**French press for the breakfast table**

**Who and why**
- Cafés, guest houses and homes that brew coffee in a plunger pot and serve from it. They want a pot that survives daily handling and keeps a second round hot.

**Brewing**
- One brew takes 0.9 litre of water at up to 96 °C and 55 g of coarse coffee, all below the raised filter.
- At least 170 ml stays free for grounds below the lowered filter.
- No opening in the filter over 0.2 mm, and no way round its edge.
- Normal push on the plunger: 30 N at most. A hard push of 80 N, at the end stop or on a clogged filter, bends nothing for good.

**Serving**
- Coffee still at 70 °C 30 minutes after filling at 95 °C, in a room at 20 °C.
- Heat and splashes are held back at the spout while brewing; pouring needs no lid removal.
- Lid and filter stay in place when the pot is tipped right over to empty it.
- Handle opening for four fingers: 75 mm high, 35 mm deep at its middle. The handle bears 50 N.
- A knock-over on a hard table doesn't break the vessel.

**Size and mass**
- Stored with the plunger down: 250 mm high, 210 mm long, 120 mm across the body.
- Plunger raised: 400 mm high, to stand under wall cupboards.
- Empty: 1.0 kg at most.

**Care and safety**
- The filter comes apart by hand for washing.
- Everything that touches coffee suits food contact at 100 °C (EC 1935/2004).

**Making**
- 50,000 a year, by a maker of metal tableware.
- Assembly is by hand in simple fixtures. Moulds may have one sliding core at most.

---

**What the brew and the hand ask for**

The coffee adds about 45 ml to 0.9 litre of water, so at least 945 ml must lie below the raised filter. I aim for a full litre of water, which with its coffee and the pot makes about 19 N to lift. The 50 N on the handle then covers a jerk of 2.6 times that weight. The plunger has two cases: a normal push, which I plan at 24 N, and the hard push of 80 N. For some margin, the program loads the handle with 60 N and the plunger with 100 N.

**A wall that keeps heat and survives a knock**

Glass keeps the brew visible but fails the knock-over. One steel wall survives it but loses heat freely. I use two cups of 304 stainless steel with 3.8 mm of still air between them. That air resists heat by 0.0038/0.03 = 0.13 m²K/W, about as much as the air film outside the pot, so the loss by conduction through the side roughly halves. A vacuum would do better, but the long weld round the spout would have to hold it for the pot's life.

Both cups are 0.61 mm sheet and together weigh about 640 g. At 0.8 mm they would gain 200 g and take the pot from 900 g to about 1,100 g, over the limit.

**Bore against height**

An 80 mm bore needs 188 mm of depth for 945 ml. The floor, filter, lid and knob add 72 mm, which makes 260 mm: too tall. A 105 mm bore fits, but enlarges the lid, which has no air gap, by 22 %. I take 95 mm. The raised mesh stands 148 mm above the liner's floor and the lowered mesh 28 mm, so the stroke is 120 mm.

**Sealing a drawn bore**

A rigid filter edge would need a gap below 0.2 mm all round, which a deep-drawn cup can't promise. A silicone ring grips the filter plate's edge instead, with two lips 96 mm across when free. I estimate 6 to 11 N of wet drag without pressure. The lid and plunger weigh about 1.9 N together. With the plunger down, the knob sits right above the lid, so the same drag should keep both in when the pot is tipped, without a latch.

A bought disc of woven steel with 0.154 mm openings does the filtering. A thin fin on the ring presses on the disc's bound edge, and the pressure of plunging presses it harder.

**Backing the mesh without blocking it**

A flat plate on the cloth would close it everywhere but at the holes. The filter plate is therefore a shallow cone that rises 4 mm, with 50 holes of 6.5 mm. Below the mesh, a cross plate has four windows that leave about 3,480 mm² free, half the bore. A threaded hub clamps the stack against a spacer on the rod. Turning the cross plate by hand frees every layer.

**Guiding the push**

The 5 mm rod slides in a polypropylene guide 32 mm long. A push 14 mm off the knob's centre loses about 2 × 0.3 × 14/32 = 26 % to friction, so the plunger still moves. The rod seats the knob's insert and the spacer on square shoulders. The knob meets the guide's flange at the bottom of the stroke; the spacer meets the guide's lower end at the top. Further pulling lifts the lid out.

**Opening the spout by turning the lid**

A hinged flap would add a pin and crevices to wash. Instead, the lid's skirt reaches 24 mm into the bore, past the bottom of the spout's mouth. It has seven slots on one side. With the slots at the mouth, coffee runs out; with the plain side there, heat and splashes are held back. The slots have 420 mm², about 330 mm² of it in front of the mouth, while the spout's tip has less than 120 mm². The skirt therefore doesn't throttle the pour. All the slots run parallel, so one sliding core forms them.

The skirt belongs to an insert of glass-filled polypropylene, which stays stiff in steam. Eight ribs carry the push at the end stop to the rim. A 0.38 mm steel top covers the insert, with its edge rolled in underneath.

A phenolic grip stands on the lid opposite the slots. It is 12 mm high, so that it stays 6 mm below the top of the lowered knob, clear of a pushing palm. Its foot, 26 mm across, keeps a fingertip off the steel. A third handle screw holds it from below, in a tapped thread.

**Keeping the handle's pull off one weld**

A load of 50 N hanging at the pot's axis, 52.5 mm from the weld, would pry off a single bracket 14.3 mm high with about 180 N. Two brackets 97.5 mm apart see 27 N each. The handle, the knob and the lid's grip are phenolic (Bakelite), which moulds soundly in thick sections and conducts little heat. The handle's holes are 5.6 mm for 5 mm barrels, to take up the scatter of hand-placed brackets.

**Making 50,000 a year**

The shell needs a blank of at least 300 mm for a 105 mm cup. That ratio of 2.9 calls for four draws with annealing between them; the liner is drawn likewise. Both want even walls and generous corners. The spout is pressed as an open half cone, so it leaves its die freely. Progressive tools make the brackets. The filter plates are formed before their openings are punched, so that these keep their shape.

The plastic parts are injection moulded with draft, the ring compression moulded. Rod, spacer and knob insert are turned; the hub is cold headed. Mesh, handle screws and sleeve nuts are bought. At both ends of the handle, the sleeve nut's barrel bears in both cheeks of the bracket.

**Closing the pot in the right order**

1. Spot weld the brackets while the inside of the shell is open.
2. Weld the spout to the liner, lower both into the shell, and weld the rim and the spout's collar. These welds seal the air gap. Dress, brush and leak test.
3. Fit the handle, sleeve nuts and screws.
4. Roll the lid top round its insert, with a pin through both holes for the grip. Heat stake the guide and screw on the grip from below.
5. Pass the rod through the guide from above, screw on the knob and then the spacer.
6. Stretch the ring over the filter plate and stake the hub in the cross plate. Stack filter plate, mesh and cross plate on the rod, tighten the hub, and lower lid and plunger into the pot.

**Check against the brief**

- **Brew volume:** met, about 1.05 litres below the raised mesh against 945 ml.
- **Room for grounds:** met, about 190 ml against 170 ml.
- **Filter:** the openings meet the limit at 0.154 mm. The seal round the edge is to be tested.
- **Normal push:** to be tested; 24 N planned, 4 N of it for the ring's stiff upper lip. Pushed 14 mm off centre, that becomes 24/0.74 = 32 N, over the 30 N allowed. Unless the test shows 22 N or less when centred, the guide must get longer; at 24 N it takes 42 mm, as 24/(1 − 2 × 0.3 × 14/42) = 30 N.
- **80 N push:** to be tested. At 0.61 mm, the cups' thickness, I estimate about 100 MPa in the filter plate at 100 N of even pressure, which it should bear. Concentrated on one patch, the load might yield either plate from about 80 N. So both plates are 0.8 mm thick, which raises that to about 80 N × (0.8/0.61)² = 138 N.
- **70 °C after 30 minutes:** to be tested. The single-walled lid gets hot, but the side is the main leak: even at half the rate, its 640 cm² lose more than the lid's 85 cm².
- **Shutting the spout:** to be tested for splashes. The skirt is a screen, not a tight valve. The knob turns only the plunger, so without a grip a hand would have to turn the lid by its hot steel. The phenolic grip opposite the slots prevents that and also shows where they are, at the cost of one more moulding. How warm it gets is to be tested.
- **Lid and filter when tipped:** to be tested with the plunger down; about 6 N of estimated drag at the least, against 1.9 N for lid and plunger and up to about 2 N of wet grounds. An upper lip 1.4 mm thick at its root and 4.2 mm high would drag with both lips' 4 N at the least, only 0.1 N more than that load. At 1.6 mm and 4.0 mm, it is (1.6/1.4)³ × (4.2/4.0)³ = 1.7 times as stiff. Being thicker and shorter than the lower lip, it gives about three quarters of the drag, so the whole grows by about 0.75 × 0.7 = 53 %. With the plunger up, the lid can slide along the rod to the knob, so the instructions must say to press before tipping. Whether that is enough is still to be asked of the buyer; if not, the lid needs a catch on the pot.
- **Handle opening:** met, 83 mm high between the brackets and 42.5 mm deep, against 75 mm and 35 mm.
- **Handle load:** if one end carries it all, the handle sees 50 N × 102 mm/470 mm³ = 11 MPa, low for phenolic, which bears about 70 MPa in bending; the spot welds are to be tested.
- **Knock-over:** to be tested. The steel may dent, and the phenolic handle, knob or lid grip can chip.
- **Size:** met, 220 mm high, 183 mm long and 105 mm across, against 250, 210 and 120 mm; 340 mm high with the plunger raised, against 400 mm.
- **Mass:** met, 900 g against 1.0 kg, with about 5 g for the lid's grip and its screw.
- **Washing:** met, the filter unscrews by hand. Twisting the knob hard while the filter is held also loosens it. In the pot the ring should slip first, at about 11 N × 0.0475 m = 0.52 N m.
- **Food contact:** steel, silicone and polypropylene are chosen for it; migration at 100 °C is to be tested. Coffee can also creep past the head of the lid grip's screw to its locking patch and the phenolic, so both need food grades and belong in that test.
- **Making:** one sliding core at most is met, as only the lid insert's mould has one. Whether simple fixtures suffice for welding, rolling and staking by hand is to be shown in a trial run.

design.py (build123d, millimetres) builds the pieces and their assembly, and ends with product, the parts list, where each made piece names the folder of its shop programs. Its other words: bodies: what moves as one, the first standing still; joins: how the copies of a body hold; joints: a tree, each at 0 in the pose drawn; holds_by: the pair that keeps a setting, or hand, or load; stops: copies that meet at the end of a range; order: each copy with the way it comes from, and how far; show: about six seconds of the product at work; set: formed after fitting; comes_out: pulls right out; carries: the load of its use; yearly: how many are made in a year; spec: the ratings, loads, sizes and flows of such a product.

FILE: design.py
"""French press, 1 litre, double-walled stainless steel."""
from functools import cache
from math import cos, radians, sin, tan

from build123d import *


# Pot
BODY_R, RIM, FOOT_R = 52.5, 195.5, 10
SHEET = 0.61
BORE_R, FLOOR, FLOOR_R, FLANGE_R = 47.5, 12, 7, 1.5  # liner
RECESS_R, RECESS_H, STAND_R, RECESS_BLEND = 35, 1.5, 39, 4  # the base stands on a ring when the warm air gap swells it
SHELL_TOP = RIM - SHEET

# Spout: half a cone whose axis lies in the shell's top plane
SPOUT_ANGLE, SPOUT_ROOT_R, SPOUT_TIP_X, TIP_RAKE, BLEND_R = 27, 18.5, -70.5, 24, 8
SEAM_X, JOGGLE_L = -58, 1  # the spout is welded into the shell's collar here and dressed flush
MOUTH_X, MOUTH_R = -42.1, 38  # mitre between spout and liner
EAR_X = -50  # the rim runs out on to the spout
CONE_TIP_X, CONE_ROOT_X = -80, -35  # the cone before trimming

# Handle and brackets
HANDLE_Z, SCREW_PITCH, SCREW_X = 116, 97.5, 60.5
BOW_X, BOW_DEPTH, HANDLE_T, HANDLE_EDGE_R = 67.5, 34.5, 14, 2.5
HANDLE_W, HANDLE_END_X, HANDLE_DRAFT, HANDLE_HOLE = 15.8, 55, 1, 5.6  # the holes take up the welded brackets' scatter
BRACKET_H, BRACKET_END_X, BRACKET_NOSE_R, BRACKET_CORNER_R = 14.3, 71, 10, 3
STRIP, BEND_R, CHEEK_PLAY, BACK_ARC = 1.21, 1.5, 0.15, 10  # the screws draw the play shut
CHEEK_Y = HANDLE_W / 2 + CHEEK_PLAY + STRIP
HEAD_D, HEAD_H, HEAD_EDGE, SLOT_W, SLOT_DEPTH, SLOT_TURN = 8.5, 2.2, 0.9, 1.6, 1.6, (0, 35)
THREAD, PITCH = 4, 0.7  # M4
SCREW_L, SLEEVE_D, SLEEVE_L, SLEEVE_DEPTH, SLEEVE_HOLE = 8, 5, 18, 10, 5.2  # the sleeve bears in both cheeks

# Lid
LID_R, LID_H, LID_EDGE_R, LID_GAP = 51.75, 7, 1.5, 0.3
LID_SHEET, LID_WALL, LID_DRAFT = 0.38, 1.5, 0.75  # the insert backs the lid top all over
CRIMP_R, CRIMP_W = 0.8, 1.1  # the lid top's edge is rolled in under the insert's rim
LID_FOOT_R = 49.3, 50.5  # the insert's rim stands on the pot by this ring
SKIRT_R, SKIRT_H, BOSS_D = BORE_R - 0.45, 24, 11.4  # the skirt grows 0.3 across when hot
POUR_SLOTS, POUR_W, POUR_PITCH, POUR_H, POUR_DROP = 7, 3.5, 6, 18, 12
LID_FILLET, RIBS, RIB_T, RIB_ROOT_H, RIB_END_H = 0.6, 8, 1.1, 12, 4  # under the deck
GATE_FLAT = 0.6  # depth of a flat on the insert's rim, which keeps the gate's vestige off the lid top
LID_TOP, LID_INNER_R, DECK_TOP = RIM + LID_H, LID_R - LID_SHEET, LID_H - LID_SHEET
DECK_Z = DECK_TOP - LID_WALL
GUIDE_FLANGE_D, GUIDE_FLANGE_H = 11, 1.8
GUIDE_D, GUIDE_BORE, GUIDE_HOLE, GUIDE_DRAFT, GUIDE_FLARE_D, GUIDE_FLARE_H = 8.4, 5.3, 8.5, 0.5, 10, 1
GRIP_X, GRIP_H, GRIP_R, GRIP_FOOT_H, GRIP_FOOT_R = 36, 12, (7, 6.5), 3, (13, 12.9)  # opposite the slots, between two ribs; radii below and above
GRIP_HOLE, GRIP_THREAD_L, GRIP_HOLE_L = 4.5, 7.5, 9

# Knob
KNOB_D, KNOB_FOOT_D, KNOB_H, KNOB_EDGE_R, KNOB_ANGLE = 35, 10.8, 16, 1.8, 41
KNOB_Z = LID_TOP + GUIDE_FLANGE_H
INSERT_D, INSERT_L, INSERT_THREAD_L, INSERT_HOLE_L = 7, 12, 8.5, 10
INSERT_GROOVE_D, INSERT_GROOVE_W, INSERT_GROOVE_Z = 6, 1.5, 8

# Plunger
STROKE, GROUNDS_H = 120, 28  # 1.05 l lies under the raised mesh: a litre of water and its coffee
ROD_D, ROD_TOP_L, UNDERCUT_D, UNDERCUT_L = 5, 7, 3, 1.5
SPACER_D, SPACER_L = 9, 11
MESH_R, CLOTH_T, MESH_T, BINDING_W, EYELET_D, CENTRE_HOLE = 43, 0.2, 0.6, 5, 10, 4.2
PLATE_R, CROWN_R, DISH_R, DISH_H, FORM_R = 45.8, 5.5, 37, 4, 2.3  # filter plate
PLATE_T = 0.8  # filter plate and cross plate; they bear a hard push on one patch
PLATE_HOLE, PLATE_HOLES = 6.5, ((15, 10), (23.5, 16), (32, 24))  # radius and count of each row
RING_OUT_R, RING_LEG, RING_GRIP = 47, 1.2, 3.3  # the groove has the plate's size, so the fitted ring is not stretched
LIP_R, LIP_ROOT_R, LIP_BAND = BORE_R + 0.5, 45.6, 0.6  # drawn free, 1 over the bore; both lips drag 6 to 11 N wet
TOP_LIP_Z, TOP_LIP_T, TOP_LIP_ROOT_T = 10, 1.7, 1.6  # stiff, so that its drag holds lid and plunger in the tipped pot
LOW_LIP_Z, LOW_LIP_T, LOW_LIP_LEAD = -2.2, 0.8, 1.8  # its lead-in takes it over the rim and the spout's mouth
HEEL_W, HEEL_GAP = 1.5, 0.2  # backs the mesh's binding
FIN_TIP_R, FIN_TIP_T, FIN_ROOT_T, FIN_PINCH = 41, 0.4, 0.8, 0.5  # drawn free; the binding bends it up by FIN_PINCH
CROSS_R, CROSS_RIM_H, CROSS_SEAT_R = 44, 3, (6, 9)
WINDOW_R, SPOKES, SPOKE_W, WINDOW_CORNER_R = (11, 38), 4, 6, 3  # half the bore is free mesh
HUB_D, HUB_H, HUB_NECK_D, HUB_NECK_BORE, HUB_FLARE_D, HUB_FLARE_H = 9.5, 5, 6.5, 5, 8, 0.8
TAP_DRILL, CHAMFER, THREAD_CHAMFER = THREAD - PITCH, 0.3, 0.5
MESH_Z = FLOOR + GROUNDS_H
PLATE_Z = MESH_Z + MESH_T
SPACER_Z = PLATE_Z + PLATE_T
GUIDE_L = LID_TOP - (SPACER_Z + SPACER_L + STROKE)
HUB_TOP = HUB_FLARE_H + PLATE_T
HUB_Z = MESH_Z - HUB_TOP
ROD_Z = HUB_Z - HUB_H
ROD_FOOT_L = SPACER_Z + SPACER_L - ROD_Z
ROD_L = KNOB_Z + ROD_TOP_L - ROD_Z
RING_IN_R = MESH_R - BINDING_W

UP = (Align.CENTER, Align.CENTER, Align.MIN)
DOWN = (Align.CENTER, Align.CENTER, Align.MAX)
TOP_PLANE = Plane.XY.offset(SHELL_TOP)
SPOUT_PLANE = Plane((0, 0, SHELL_TOP), x_dir=(1, 0, 0), z_dir=(0, -1, 0))
SPOUT_AXIS = Axis((0, 0, SHELL_TOP), (1, 0, 0))


def turned(*corners):
    """A solid of revolution about z through corners (r, z) or (r, z, corner radius)."""
    with BuildPart() as solid:
        with BuildSketch(Plane.XZ) as outline:
            Polygon(*[c[:2] for c in corners], align=None)
            for r, z, radius in (c for c in corners if len(c) == 3):
                fillet(outline.vertices().sort_by_distance((r, z, 0))[0], radius)
        revolve(axis=Axis.Z)
    return solid.part


def parallel(line, gap):
    """The corners of a line that runs outward, moved by gap to its upper side, with radii about the same centres."""
    ways = [(Vector(*b[:2]) - Vector(*a[:2])).normalized() for a, b in zip(line, line[1:])]
    moved = []
    for (r, z, *radius), a, b in zip(line, ways[:1] + ways, ways + ways[-1:]):
        shift = Vector(-a.Y - b.Y, a.X + b.X) * (gap / (1 + a.dot(b)))
        moved.append((r + shift.X, z + shift.Y, *(k - gap if a.cross(b).Z > 0 else k + gap for k in radius)))
    return moved


def cone_at(x, inset):
    """The point (x, radius) of the spout's cone, inset below its outer face."""
    return x, SPOUT_ROOT_R + (x + BODY_R) * tan(radians(SPOUT_ANGLE)) - inset / cos(radians(SPOUT_ANGLE))


@cache
def shell_form(inset):
    """The drawn cup with the spout's cone blended in, inset below the outer face."""
    with BuildPart() as form:
        line = (0, RECESS_H), (RECESS_R, RECESS_H, RECESS_BLEND), (STAND_R, 0, RECESS_BLEND), (BODY_R, 0, FOOT_R), (BODY_R, RIM + 40)
        add(turned(*parallel(line, inset), (0, RIM + 40)))
        with BuildSketch(SPOUT_PLANE):
            Polygon((CONE_TIP_X, 0), (CONE_ROOT_X, 0), cone_at(CONE_ROOT_X, inset), cone_at(CONE_TIP_X, inset), align=None)
        revolve(axis=SPOUT_AXIS)
        fillet(form.edges().filter_by(GeomType.BSPLINE), BLEND_R + inset)
    return form.part


def liner_form(inset):
    """All that lies inside and above the liner, inset from its dry face."""
    r, floor, flange = BORE_R + SHEET - inset, FLOOR - SHEET + inset, SHELL_TOP + inset
    return turned((0, floor), (r, floor, FLOOR_R + SHEET - inset), (r, flange, FLANGE_R + inset), (BODY_R + 10, flange), (BODY_R + 10, RIM + 10), (0, RIM + 10))


def spout_form(inset):
    """The spout's cone, inset below its outer face; a joggle of one sheet lets its root lie inside the collar."""
    start = SEAM_X - JOGGLE_L if inset else SEAM_X  # a square shoulder outside, a ramp inside
    with BuildPart() as form:
        with BuildSketch(SPOUT_PLANE):
            Polygon((CONE_TIP_X, 0), (CONE_ROOT_X, 0), cone_at(CONE_ROOT_X, inset + SHEET), cone_at(SEAM_X, inset + SHEET),
                    cone_at(start, inset), cone_at(CONE_TIP_X, inset), align=None)
        revolve(axis=SPOUT_AXIS)
    return form.part


def mouth_form():
    """The spout's side of the mitre."""
    with BuildPart() as form:
        with BuildSketch(SPOUT_PLANE), Locations((MOUTH_X - MOUTH_R, 0)):
            Circle(MOUTH_R)
        extrude(amount=BODY_R, both=True)
        split(bisect_by=TOP_PLANE, keep=Keep.BOTTOM)
    return form.part


def make_shell():
    with BuildPart() as shell:
        add(shell_form(0))
        add(shell_form(SHEET), mode=Mode.SUBTRACT)
        split(bisect_by=TOP_PLANE, keep=Keep.BOTTOM)
        split(bisect_by=Plane.YZ.offset(SEAM_X))
    return shell.part


def make_liner():
    with BuildPart() as liner:
        add(liner_form(0))
        add(liner_form(SHEET), mode=Mode.SUBTRACT)
        add(shell_form(0), mode=Mode.INTERSECT)
        add(mouth_form(), mode=Mode.SUBTRACT)
        with BuildSketch(TOP_PLANE):
            Polygon(*[(x, side * cone_at(x, 2 * SHEET)[1]) for x, side in ((SEAM_X, -1), (MOUTH_X, -1), (MOUTH_X, 1), (SEAM_X, 1))], align=None)
        extrude(amount=SHEET, mode=Mode.SUBTRACT)
        split(bisect_by=Plane.YZ.offset(EAR_X))
    return liner.part


def make_spout():
    with BuildPart() as spout:
        add(spout_form(0))
        add(spout_form(SHEET), mode=Mode.SUBTRACT)
        add(mouth_form(), mode=Mode.INTERSECT)
        split(bisect_by=Plane((SPOUT_TIP_X, 0, SHELL_TOP), z_dir=(cos(radians(TIP_RAKE)), 0, -sin(radians(TIP_RAKE)))))
    return spout.part


def bracket_plan(inset):
    """The U seen from above, inset from its outer face; its back follows the shell."""
    half, y = radians(BACK_ARC / 2), CHEEK_Y - inset
    r = BODY_R + inset
    toe, heel = (r * cos(half), r * sin(half)), (r / cos(half) - y * tan(half), y)
    with BuildSketch() as plan:
        with BuildLine():
            CenterArc((0, 0), r, -BACK_ARC / 2, BACK_ARC)
            side = FilletPolyline(toe, heel, (BRACKET_END_X + 5, y), radius=BEND_R + STRIP - inset)
            mirror(side, about=Plane.XZ)
            Line((BRACKET_END_X + 5, -y), (BRACKET_END_X + 5, y))
        make_face()
    return plan.sketch


def cheek_outline():
    """The bracket seen from the side, with its rounded nose."""
    with BuildSketch() as cheek:
        with Locations((BRACKET_END_X - BRACKET_NOSE_R, 0)):
            Circle(BRACKET_NOSE_R)
            Rectangle(2 * BRACKET_NOSE_R, BRACKET_H, align=(Align.MAX, Align.CENTER))
            Rectangle(4 * BRACKET_NOSE_R, BRACKET_H, mode=Mode.INTERSECT)
        fillet(cheek.vertices().filter_by(lambda v: v.X > SCREW_X + 5 and abs(v.Y) > 1), BRACKET_CORNER_R)
        with Locations((SCREW_X, 0)):
            Circle(SLEEVE_HOLE / 2, mode=Mode.SUBTRACT)
    return cheek.sketch


def make_bracket():
    with BuildPart() as bracket:
        with BuildSketch():
            add(bracket_plan(0))
            add(bracket_plan(STRIP), mode=Mode.SUBTRACT)
        extrude(amount=BRACKET_H, both=True)
        with BuildSketch(Plane.XZ):
            add(cheek_outline())
        extrude(amount=2 * CHEEK_Y, both=True, mode=Mode.INTERSECT)
    return bracket.part


def make_handle():
    """Half an ellipse with two straight ends; solid, so moulded in phenolic."""
    z, t, w = SCREW_PITCH / 2, HANDLE_T / 2, HANDLE_W / 2
    side = t - w * tan(radians(HANDLE_DRAFT))
    with BuildPart() as handle:
        with BuildLine(Plane.XZ) as bow:
            Line((HANDLE_END_X, -z), (BOW_X, -z))
            EllipticalCenterArc((BOW_X, 0), BOW_DEPTH, z, start_angle=-90, arc_size=180)
            Line((BOW_X, z), (HANDLE_END_X, z))
        with BuildSketch(Plane.YZ.offset(HANDLE_END_X)) as section:
            with Locations((0, -z)):
                Polygon((0, -t), (w, -side), (w, side), (0, t), (-w, side), (-w, -side), align=None)
            fillet(section.vertices().filter_by(lambda v: abs(v.X) > 1), HANDLE_EDGE_R)
        sweep(path=bow.wire())
        with BuildSketch(Plane.XZ):
            with Locations((SCREW_X, z), (SCREW_X, -z)):
                Circle(HANDLE_HOLE / 2)
            with Locations((HANDLE_END_X, 0)):
                Rectangle(HANDLE_T, 2 * SCREW_PITCH, align=(Align.MAX, Align.CENTER))
        extrude(amount=w, both=True, taper=-HANDLE_DRAFT, mode=Mode.SUBTRACT)
    return handle.part


def domed_head():
    with BuildPart() as head:
        with BuildSketch(Plane.XZ):
            with BuildLine():
                Polyline((0, HEAD_H), (0, 0), (HEAD_D / 2, 0), (HEAD_D / 2, HEAD_EDGE))
                TangentArc((0, HEAD_H), (HEAD_D / 2, HEAD_EDGE), tangent=(1, 0))
            make_face()
        revolve(axis=Axis.Z)
        with Locations((0, 0, HEAD_H)):
            Box(SLOT_W, 2 * HEAD_D, 2 * SLOT_DEPTH, mode=Mode.SUBTRACT)
    return head.part


def make_handle_screw():
    with BuildPart() as screw:
        add(domed_head())
        Cylinder(THREAD / 2, SCREW_L, align=DOWN)
    return screw.part


def make_sleeve_nut():
    with BuildPart() as nut:
        add(domed_head())
        Cylinder(SLEEVE_D / 2, SLEEVE_L, align=DOWN)
        with Locations((0, 0, -SLEEVE_L)):
            Cylinder(THREAD / 2, SLEEVE_DEPTH, align=UP, mode=Mode.SUBTRACT)
    return nut.part


def lid_form(inset, foot=LID_GAP):
    """All that the lid top encloses down to its rolled edge at foot, inset from its outer face."""
    r = LID_R - inset
    return turned((0, foot + inset), (r, foot + inset, CRIMP_R - inset), (r, LID_H - inset, LID_EDGE_R - inset), (0, LID_H - inset))


def make_lid_top():
    with BuildPart() as top:
        add(lid_form(0))
        add(lid_form(LID_SHEET), mode=Mode.SUBTRACT)
        Cylinder(LID_R - CRIMP_W, LID_H, mode=Mode.SUBTRACT)
        Hole(GUIDE_HOLE / 2)
        with Locations((GRIP_X, 0, 0)):
            Hole(GRIP_HOLE / 2)
    return top.part


def lid_ribs():
    """They carry a push on the knob, at the end of the stroke, out to the rim."""
    start, end = (BOSS_D - LID_WALL) / 2, SKIRT_R - LID_WALL / 2
    with BuildPart() as ribs:
        with BuildSketch(), PolarLocations((start + end) / 2, RIBS, 180 / RIBS):
            Rectangle(end - start, RIB_T)
        extrude(amount=-RIB_ROOT_H, taper=LID_DRAFT)
        add(turned((0, 0), (SKIRT_R, 0), (SKIRT_R, -RIB_END_H), (BOSS_D / 2, -RIB_ROOT_H), (0, -RIB_ROOT_H)), mode=Mode.INTERSECT)
    return ribs.part


def lid_insert_body():
    """The deck lies against the lid top and shuts no hollow in: rim, skirt, ribs and boss are all open to the brush from below."""
    slope, taper = tan(radians(LID_DRAFT)), tan(radians(GUIDE_DRAFT))
    step, foot, boss = LID_GAP + LID_SHEET, LID_H - GUIDE_L + GUIDE_FLARE_H, BOSS_D / 2
    root, lean, inner = DECK_Z * slope, SKIRT_H * slope, SKIRT_R - LID_WALL
    with BuildPart() as body:
        add(turned((GUIDE_HOLE / 2, DECK_TOP), (LID_INNER_R - (DECK_TOP - step) * slope, DECK_TOP, LID_EDGE_R - LID_SHEET), (LID_INNER_R, step, CRIMP_R - LID_SHEET),
                   (LID_FOOT_R[1], step), (LID_FOOT_R[1], 0), (LID_FOOT_R[0], 0), (LID_FOOT_R[0] - root, DECK_Z, LID_FILLET),
                   (SKIRT_R + root, DECK_Z, LID_FILLET), (SKIRT_R - lean, -SKIRT_H, 0.4), (inner + lean, -SKIRT_H, 0.4), (inner - root, DECK_Z, LID_FILLET),
                   (boss, DECK_Z, LID_FILLET), (boss - (DECK_Z - foot) * taper, foot), (GUIDE_HOLE / 2 - (DECK_TOP - foot) * taper, foot)))
        with Locations((0, 0, DECK_Z)):
            add(lid_ribs())
        split(bisect_by=Plane((LID_INNER_R - GATE_FLAT, 0, step), z_dir=(1, 0, slope)), keep=Keep.BOTTOM)
    return body.part


def pour_slots():
    with BuildPart() as slots:
        with BuildSketch(Plane.YZ.offset(-LID_R)), Locations((0, -POUR_DROP)), GridLocations(POUR_PITCH, 0, POUR_SLOTS, 1):
            SlotOverall(POUR_H, POUR_W, rotation=90)
        extrude(amount=LID_R / 4)
    return slots.part


def make_lid_insert():
    with BuildPart() as insert:
        add(lid_insert_body())
        add(pour_slots(), mode=Mode.SUBTRACT)
        with Locations((GRIP_X, 0, 0)):
            Hole(GRIP_HOLE / 2)
    return insert.part


def guide_wall(depth):
    """The guide's inner and outer radius at that depth under its flange."""
    taper = tan(radians(GUIDE_DRAFT))
    return GUIDE_BORE / 2 + (GUIDE_FLANGE_H + depth) * taper, GUIDE_D / 2 - depth * taper


def make_rod_guide():
    """A plastic bush, long so that the rod doesn't cock in it, heat staked under the boss; its two ends stop the plunger."""
    flange, flare, grip = GUIDE_FLANGE_D / 2, GUIDE_FLARE_D / 2, GUIDE_L - GUIDE_FLARE_H
    return turned((guide_wall(GUIDE_L)[0], -GUIDE_L), (flare, -GUIDE_L), (flare, -grip), (guide_wall(grip)[1], -grip),
                  (GUIDE_D / 2, 0), (flange, 0), (flange, GUIDE_FLANGE_H, 0.5), (GUIDE_BORE / 2, GUIDE_FLANGE_H))


def make_lid_grip():
    """A peg to turn the lid by; its broad foot keeps a fingertip off the hot steel."""
    with BuildPart() as grip:
        add(turned((0, 0), (GRIP_FOOT_R[0], 0), (GRIP_FOOT_R[1], GRIP_FOOT_H, 1), (GRIP_R[0], GRIP_FOOT_H, 1),
                   (GRIP_R[1], GRIP_H, KNOB_EDGE_R), (0, GRIP_H)))
        Cylinder(THREAD / 2, GRIP_THREAD_L, align=UP, mode=Mode.SUBTRACT)
        Cylinder(TAP_DRILL / 2, GRIP_HOLE_L, align=UP, mode=Mode.SUBTRACT)
    return grip.part


def insert_form():
    """Knurled against turning in the knob, grooved against pulling out."""
    r, groove = INSERT_D / 2, INSERT_GROOVE_D / 2
    low, high = INSERT_GROOVE_Z, INSERT_GROOVE_Z + INSERT_GROOVE_W
    return turned((0, 0), (r, 0), (r, low), (groove, low), (groove, high), (r, high), (r, INSERT_L), (0, INSERT_L))


def make_knob_insert():
    with BuildPart() as insert:
        add(insert_form())
        Cylinder(THREAD / 2, INSERT_THREAD_L, align=UP, mode=Mode.SUBTRACT)
        Cylinder(TAP_DRILL / 2, INSERT_HOLE_L, align=UP, mode=Mode.SUBTRACT)
    return insert.part


def knob_form():
    with BuildPart() as form:
        with BuildSketch(Plane.XZ):
            with BuildLine():
                Polyline((KNOB_D / 2 - KNOB_EDGE_R, KNOB_H), (0, KNOB_H), (0, 0), (KNOB_FOOT_D / 2, 0))
                edge = CenterArc((KNOB_D / 2 - KNOB_EDGE_R, KNOB_H - KNOB_EDGE_R), KNOB_EDGE_R, 90, -90 - KNOB_ANGLE)
                Line(edge @ 1, (KNOB_FOOT_D / 2, 0))
            make_face()
        revolve(axis=Axis.Z)
    return form.part


def make_knob():
    with BuildPart() as knob:
        add(knob_form())
        add(insert_form(), mode=Mode.SUBTRACT)
    return knob.part

def make_rod():
    """An M4 thread on each end runs out into an undercut, so that knob and spacer seat on the shoulders."""
    with BuildPart() as rod:
        Cylinder(UNDERCUT_D / 2, ROD_L, align=UP)
        with Locations((0, 0, ROD_FOOT_L)):
            Cylinder(ROD_D / 2, ROD_L - ROD_FOOT_L - ROD_TOP_L, align=UP)
        Cylinder(THREAD / 2, ROD_FOOT_L - UNDERCUT_L, align=UP)
        with Locations((0, 0, ROD_L)):
            Cylinder(THREAD / 2, ROD_TOP_L - UNDERCUT_L, align=DOWN)
        ends = rod.edges().group_by(Axis.Z)
        chamfer(ends[0] + ends[-1], THREAD_CHAMFER)
    return rod.part


def make_spacer():
    """Tapped through; seats under the rod's lower shoulder and backs the filter."""
    with BuildPart() as spacer:
        Cylinder(SPACER_D / 2, SPACER_L, align=UP)
        chamfer(spacer.edges().filter_by(GeomType.CIRCLE), CHAMFER)
        Hole(THREAD / 2)
    return spacer.part


def plate_form(inset):
    """All that lies above the filter plate, inset from its underside."""
    line = (0, 0), (CROWN_R, 0, FORM_R), (DISH_R, DISH_H, FORM_R), (PLATE_R + 10, DISH_H)
    return turned(*parallel(line, inset), (PLATE_R + 10, 15), (0, 15))


def make_filter_plate():
    """A shallow cone, which bears the push as a shell and stands clear of the cloth, so that all of this filters."""
    with BuildPart() as plate:
        add(plate_form(0))
        add(plate_form(PLATE_T), mode=Mode.SUBTRACT)
        Cylinder(PLATE_R, 20, mode=Mode.INTERSECT)
        Hole(CENTRE_HOLE / 2)
        for radius, count in PLATE_HOLES:
            with PolarLocations(radius, count):
                Hole(PLATE_HOLE / 2)
    return plate.part

def make_wiper_ring():
    """Silicone of 50 Shore A on the filter plate's edge. The pressure of plunging presses the fin on the mesh's binding
    and the lower lip on the wall; the upper lip keeps the plunger from sliding out when the pot is tipped."""
    foot, groove, top = DISH_H - RING_LEG, DISH_H + PLATE_T, DISH_H + PLATE_T + RING_LEG
    heel, grip, tip = RING_IN_R + HEEL_W, PLATE_R - RING_GRIP, LOW_LIP_Z - LOW_LIP_LEAD
    fin = (RING_IN_R, HEEL_GAP), (heel, HEEL_GAP), (FIN_TIP_R, -FIN_PINCH), (FIN_TIP_R, FIN_TIP_T - FIN_PINCH), (heel, HEEL_GAP + FIN_ROOT_T), (heel, foot, 0.5)
    low_lip = ((LIP_ROOT_R, foot, 0.5), (RING_OUT_R - LOW_LIP_T, tip), (RING_OUT_R, tip), (LIP_R, LOW_LIP_Z), (LIP_R, LOW_LIP_Z + LIP_BAND),
               (RING_OUT_R, LOW_LIP_Z + LIP_BAND + LOW_LIP_LEAD))
    top_lip = (RING_OUT_R, top), (LIP_R, TOP_LIP_Z - LIP_BAND), (LIP_R, TOP_LIP_Z), (LIP_R - TOP_LIP_T, TOP_LIP_Z), (RING_OUT_R - TOP_LIP_ROOT_T, top, 0.5)
    return turned(*fin, *low_lip, *top_lip, (grip, top), (grip, groove), (PLATE_R, groove), (PLATE_R, DISH_H), (RING_IN_R, DISH_H))


def make_mesh():
    with BuildPart() as mesh:
        with BuildSketch():
            Circle(MESH_R)
            Circle(MESH_R - BINDING_W, mode=Mode.SUBTRACT)
            Circle(EYELET_D / 2)
        extrude(amount=MESH_T)
        with Locations((0, 0, MESH_T / 2)):
            Cylinder(MESH_R - BINDING_W, CLOTH_T)
        Hole(CENTRE_HOLE / 2)
    return mesh.part


def cross_form(inset):
    """All that lies below the cross plate, inset from its top face; the middle is sunk for the hub's flare."""
    line = (0, -HUB_FLARE_H), (CROSS_SEAT_R[0], -HUB_FLARE_H, FORM_R), (CROSS_SEAT_R[1], 0, FORM_R), (CROSS_R, 0, FORM_R), (CROSS_R, -12)
    return turned(*parallel(line, -inset), (0, -12))


def cross_windows():
    with BuildSketch() as windows:
        Circle(WINDOW_R[1])
        Circle(WINDOW_R[0], mode=Mode.SUBTRACT)
        with PolarLocations(CROSS_R / 2, SPOKES):
            Rectangle(CROSS_R, SPOKE_W, mode=Mode.SUBTRACT)
        fillet(windows.vertices(), WINDOW_CORNER_R)
    return windows.sketch


def make_cross_plate():
    with BuildPart() as plate:
        add(cross_form(0))
        add(cross_form(PLATE_T), mode=Mode.SUBTRACT)
        split(bisect_by=Plane.XY.offset(-CROSS_RIM_H))
        Hole(HUB_NECK_D / 2)
        extrude(cross_windows(), amount=-CROSS_RIM_H, mode=Mode.SUBTRACT)
    return plate.part


def make_hub():
    """A rivet nut, knurled for the fingers; its knurled neck bites into the cross plate and is flared over it, under the mesh's eyelet."""
    r, neck, flare, bore = HUB_D / 2, HUB_NECK_D / 2, HUB_FLARE_D / 2, HUB_NECK_BORE / 2
    return turned((THREAD / 2, -HUB_H), (r, -HUB_H, 0.5), (r, 0), (neck, 0), (neck, PLATE_T), (flare, PLATE_T), (flare, HUB_TOP), (bore, HUB_TOP), (bore, 0), (THREAD / 2, 0))


if __name__ == "__main__":
    bracket, screw, nut = make_bracket(), make_handle_screw(), make_sleeve_nut()
    heights = (HANDLE_Z + SCREW_PITCH / 2, HANDLE_Z - SCREW_PITCH / 2)
    assembly = Compound(children=[
        Location() * make_shell(),  # Shell-1
        Location() * make_liner(),  # Liner-1
        Location() * make_spout(),  # Spout-1
        *[Location((0, 0, z)) * bracket for z in heights],  # Bracket
        Location((0, 0, HANDLE_Z)) * make_handle(),  # Handle-1
        *[Location((SCREW_X, -CHEEK_Y, z), (90, 0, -turn)) * screw for z, turn in zip(heights, SLOT_TURN)],  # Handle screw
        *[Location((SCREW_X, CHEEK_Y, z), (-90, 0, 0)) * nut for z in heights],  # Sleeve nut
        Location((0, 0, RIM)) * make_lid_top(),  # Lid top-1
        Location((0, 0, RIM)) * make_lid_insert(),  # Lid insert-1
        Location((0, 0, LID_TOP)) * make_rod_guide(),  # Rod guide-1
        Location((GRIP_X, 0, LID_TOP)) * make_lid_grip(),  # Lid grip-1
        Location((GRIP_X, 0, RIM + DECK_Z), (180, 0, 0)) * screw,  # Handle screw-3
        Location((0, 0, KNOB_Z)) * make_knob(),  # Knob-1
        Location((0, 0, KNOB_Z)) * make_knob_insert(),  # Knob insert-1
        Location((0, 0, ROD_Z)) * make_rod(),  # Rod-1
        Location((0, 0, SPACER_Z)) * make_spacer(),  # Spacer-1
        Location((0, 0, PLATE_Z)) * make_filter_plate(),  # Filter plate-1
        Location((0, 0, PLATE_Z)) * make_wiper_ring(),  # Wiper ring-1
        Location((0, 0, MESH_Z)) * make_mesh(),  # Mesh-1
        Location((0, 0, MESH_Z)) * make_cross_plate(),  # Cross plate-1
        Location((0, 0, HUB_Z)) * make_hub(),  # Hub-1
    ])


def m4(male, start, end):
    return {"male": male, "d": THREAD, "pitch": PITCH, "from": [0, 0, start], "to": [0, 0, end]}


STEEL = {"material": "stainless steel 304", "finish": "stainless steel"}
BRUSHED = {**STEEL, "finish": "brushed stainless steel"}
ABOVE, BELOW = [0, 0, 1], [0, 0, -1]
LIFT = RIM - MESH_Z + 10  # takes lid and plunger clear of the pot
product = {
    "name": "French press",
    "yearly": 50000,
    "pieces": {
        "Shell": {"folder": "shell", **BRUSHED},
        "Liner": {"folder": "liner", **BRUSHED},
        "Spout": {"folder": "spout", **BRUSHED},
        "Bracket": {"folder": "bracket", **BRUSHED},
        "Handle": {"folder": "handle", "material": "bakelite", "finish": "black plastic"},
        "Handle screw": {"bought": "slotted binding screw M4 x 8, A2, with locking patch", **STEEL, "threads": [m4(True, 0, -SCREW_L)]},
        "Sleeve nut": {"bought": "slotted sleeve nut M4, 5 x 18, A2", **STEEL, "threads": [m4(False, -SLEEVE_L, SLEEVE_DEPTH - SLEEVE_L)]},
        "Lid top": {"folder": "lid_top", **BRUSHED, "set": True},
        "Lid insert": {"folder": "lid_insert", "material": "PP-GF30", "finish": "black plastic"},  # food grade; filled, so that it stays stiff in steam
        "Rod guide": {"folder": "rod_guide", "material": "PP", "finish": "black plastic", "set": True},
        "Lid grip": {"folder": "lid_grip", "material": "bakelite", "finish": "black plastic", "threads": [m4(False, 0, GRIP_THREAD_L)]},
        "Knob": {"folder": "knob", "material": "bakelite", "finish": "black plastic"},
        "Knob insert": {"folder": "knob_insert", **STEEL, "threads": [m4(False, 0, INSERT_THREAD_L)]},
        "Rod": {"folder": "rod", **STEEL, "threads": [m4(True, 0, ROD_FOOT_L - UNDERCUT_L), m4(True, ROD_L, ROD_L - ROD_TOP_L + UNDERCUT_L)]},
        "Spacer": {"folder": "spacer", **STEEL, "threads": [m4(False, 0, SPACER_L)]},
        "Filter plate": {"folder": "filter_plate", **STEEL},
        "Wiper ring": {"folder": "wiper_ring", "material": "silicone", "finish": "black rubber"},
        "Mesh": {"bought": "woven wire screen disc 86 with bound edge and eyelet, 100 mesh, 0.154 openings", **STEEL, "grams": 7},
        "Cross plate": {"folder": "cross_plate", **STEEL},
        "Hub": {"folder": "hub", **STEEL, "set": True, "threads": [m4(False, -HUB_H, 0)]},
    },
    "bodies": {
        "pot": ["Shell-1", "Liner-1", "Spout-1"],
        "lid": ["Lid top-1", "Lid insert-1", "Rod guide-1", "Lid grip-1", "Handle screw-3"],
        "plunger": ["Knob-1", "Knob insert-1", "Rod-1", "Spacer-1", "Filter plate-1", "Wiper ring-1", "Mesh-1", "Cross plate-1", "Hub-1"],
    },
    "joins": [
        ["Bracket-1", "Shell-1", "weld"], ["Bracket-2", "Shell-1", "weld"],  # spot welds, spread over the curved back
        ["Spout-1", "Shell-1", "weld"], ["Liner-1", "Shell-1", "weld"], ["Spout-1", "Liner-1", "weld"],  # TIG, dressed flush; these seal the air gap, and the rim's last stitch is made cold
        ["Lid top-1", "Lid insert-1", "crimp"],
        ["Rod guide-1", "Lid insert-1", "stake"],
        ["Knob-1", "Knob insert-1", "overmould"],
        ["Knob insert-1", "Rod-1", "glue"],  # thread locker
        ["Hub-1", "Cross plate-1", "stake"],
    ],
    "joints": [
        {"name": "lid", "type": "turn-slide", "on": "pot", "moves": "lid", "at": [0, 0, RIM], "axis": ABOVE, "range": [0, LIFT], "comes_out": True},
        {"name": "plunger", "type": "turn-slide", "on": "lid", "moves": "plunger", "at": [0, 0, LID_TOP], "axis": ABOVE, "range": [0, STROKE],
         "holds_by": ["Wiper ring-1", "Liner-1"]},  # friction only: pushed or twisted, the ring slips on the wall
    ],
    "stops": [
        {"joint": "lid.slide", "at": 0, "between": ["Lid insert-1", "Liner-1"]},
        {"joint": "plunger.slide", "at": 0, "between": ["Knob-1", "Rod guide-1"]},
        {"joint": "plunger.slide", "at": STROKE, "between": ["Spacer-1", "Rod guide-1"]},
    ],
    "order": [
        {"put": ["Shell-1"]},
        {"put": ["Bracket-1", "Bracket-2"], "from": [1, 0, 0], "travel": 20},
        {"group": "inner", "steps": [{"put": ["Liner-1"]}, {"put": ["Spout-1"], "from": [-1, 0, 0], "travel": 20}]},
        {"put": ["@inner"], "from": ABOVE, "travel": RIM},
        {"put": ["Handle-1"], "from": [1, 0, 0], "travel": 25},
        {"put": ["Sleeve nut-1", "Sleeve nut-2"], "from": [0, 1, 0], "travel": 25},
        {"put": ["Handle screw-1", "Handle screw-2"], "from": [0, -1, 0], "travel": 15},  # they draw the cheeks on to the handle; the cheeks are drawn as stamped
        {"group": "knob", "steps": [{"put": ["Knob insert-1"]}, {"put": ["Knob-1"], "from": ABOVE, "travel": 20}]},  # moulded round the insert
        {"group": "sieve", "steps": [{"put": ["Filter plate-1"]}, {"put": ["Wiper ring-1"], "from": BELOW, "travel": 15}]},  # stretched over the edge
        {"group": "cross", "steps": [{"put": ["Cross plate-1"]}, {"put": ["Hub-1"], "from": BELOW, "travel": 10}]},
        {"group": "press", "steps": [
            {"put": ["Lid insert-1"]},
            {"put": ["Lid top-1"], "from": ABOVE, "travel": 15},
            {"put": ["Rod guide-1"], "from": ABOVE, "travel": 40},
            {"put": ["Lid grip-1"], "from": ABOVE, "travel": 20},
            {"put": ["Handle screw-3"], "from": BELOW, "travel": 40},
            {"put": ["Rod-1"], "from": ABOVE, "travel": 190},
            {"put": ["@knob"], "from": ABOVE, "travel": 15},
            {"put": ["Spacer-1"], "from": BELOW, "travel": 40},
            {"put": ["@sieve"], "from": BELOW, "travel": 20},
            {"put": ["Mesh-1"], "from": BELOW, "travel": 15},
            {"put": ["@cross"], "from": BELOW, "travel": 15}]},
        {"put": ["@press"], "from": ABOVE, "travel": LIFT},
    ],
    "show": [
        {"move": {"plunger.slide": STROKE}, "seconds": 1.3},
        {"move": {"lid.turn": 90, "plunger.turn": -90}, "seconds": 0.8},  # the lid shuts the spout; the ring keeps the plunger still
        {"move": {"plunger.slide": 0}, "seconds": 3, "steady": True},
        {"move": {"lid.turn": 0, "plunger.turn": 0}, "seconds": 0.9},
    ],
    "carries": [{"on": ["Liner-1"], "newtons": 10}],  # one litre of coffee
    "spec": {
        "size": [183, 105, 220],
        "grams": 900,
        "work": [{"drive": "plunger.slide", "by": "hand", "out": "plunger.slide", "travel": STROKE, "newtons": 24}],
        # A hand's full push against the stop and on a clogged filter; three times the full pot's weight on the handle
        "loads": [{"on": "Knob-1", "newtons": 100, "way": BELOW}, {"on": "Filter plate-1", "newtons": 100, "way": ABOVE}, {"on": "Handle-1", "newtons": 60, "way": ABOVE}],
        # From above the mesh to the start of the open trough; the turned lid screens the spout but is no tight valve
        "flows": [{"of": "coffee", "bar": 0, "in": [-BORE_R / 2, 0, RIM - 2 * SKIRT_H], "out": [-BORE_R - 1.5, 0, RIM - POUR_DROP], "open": {"lid.turn": 0}, "bore": 3}],
    },
}
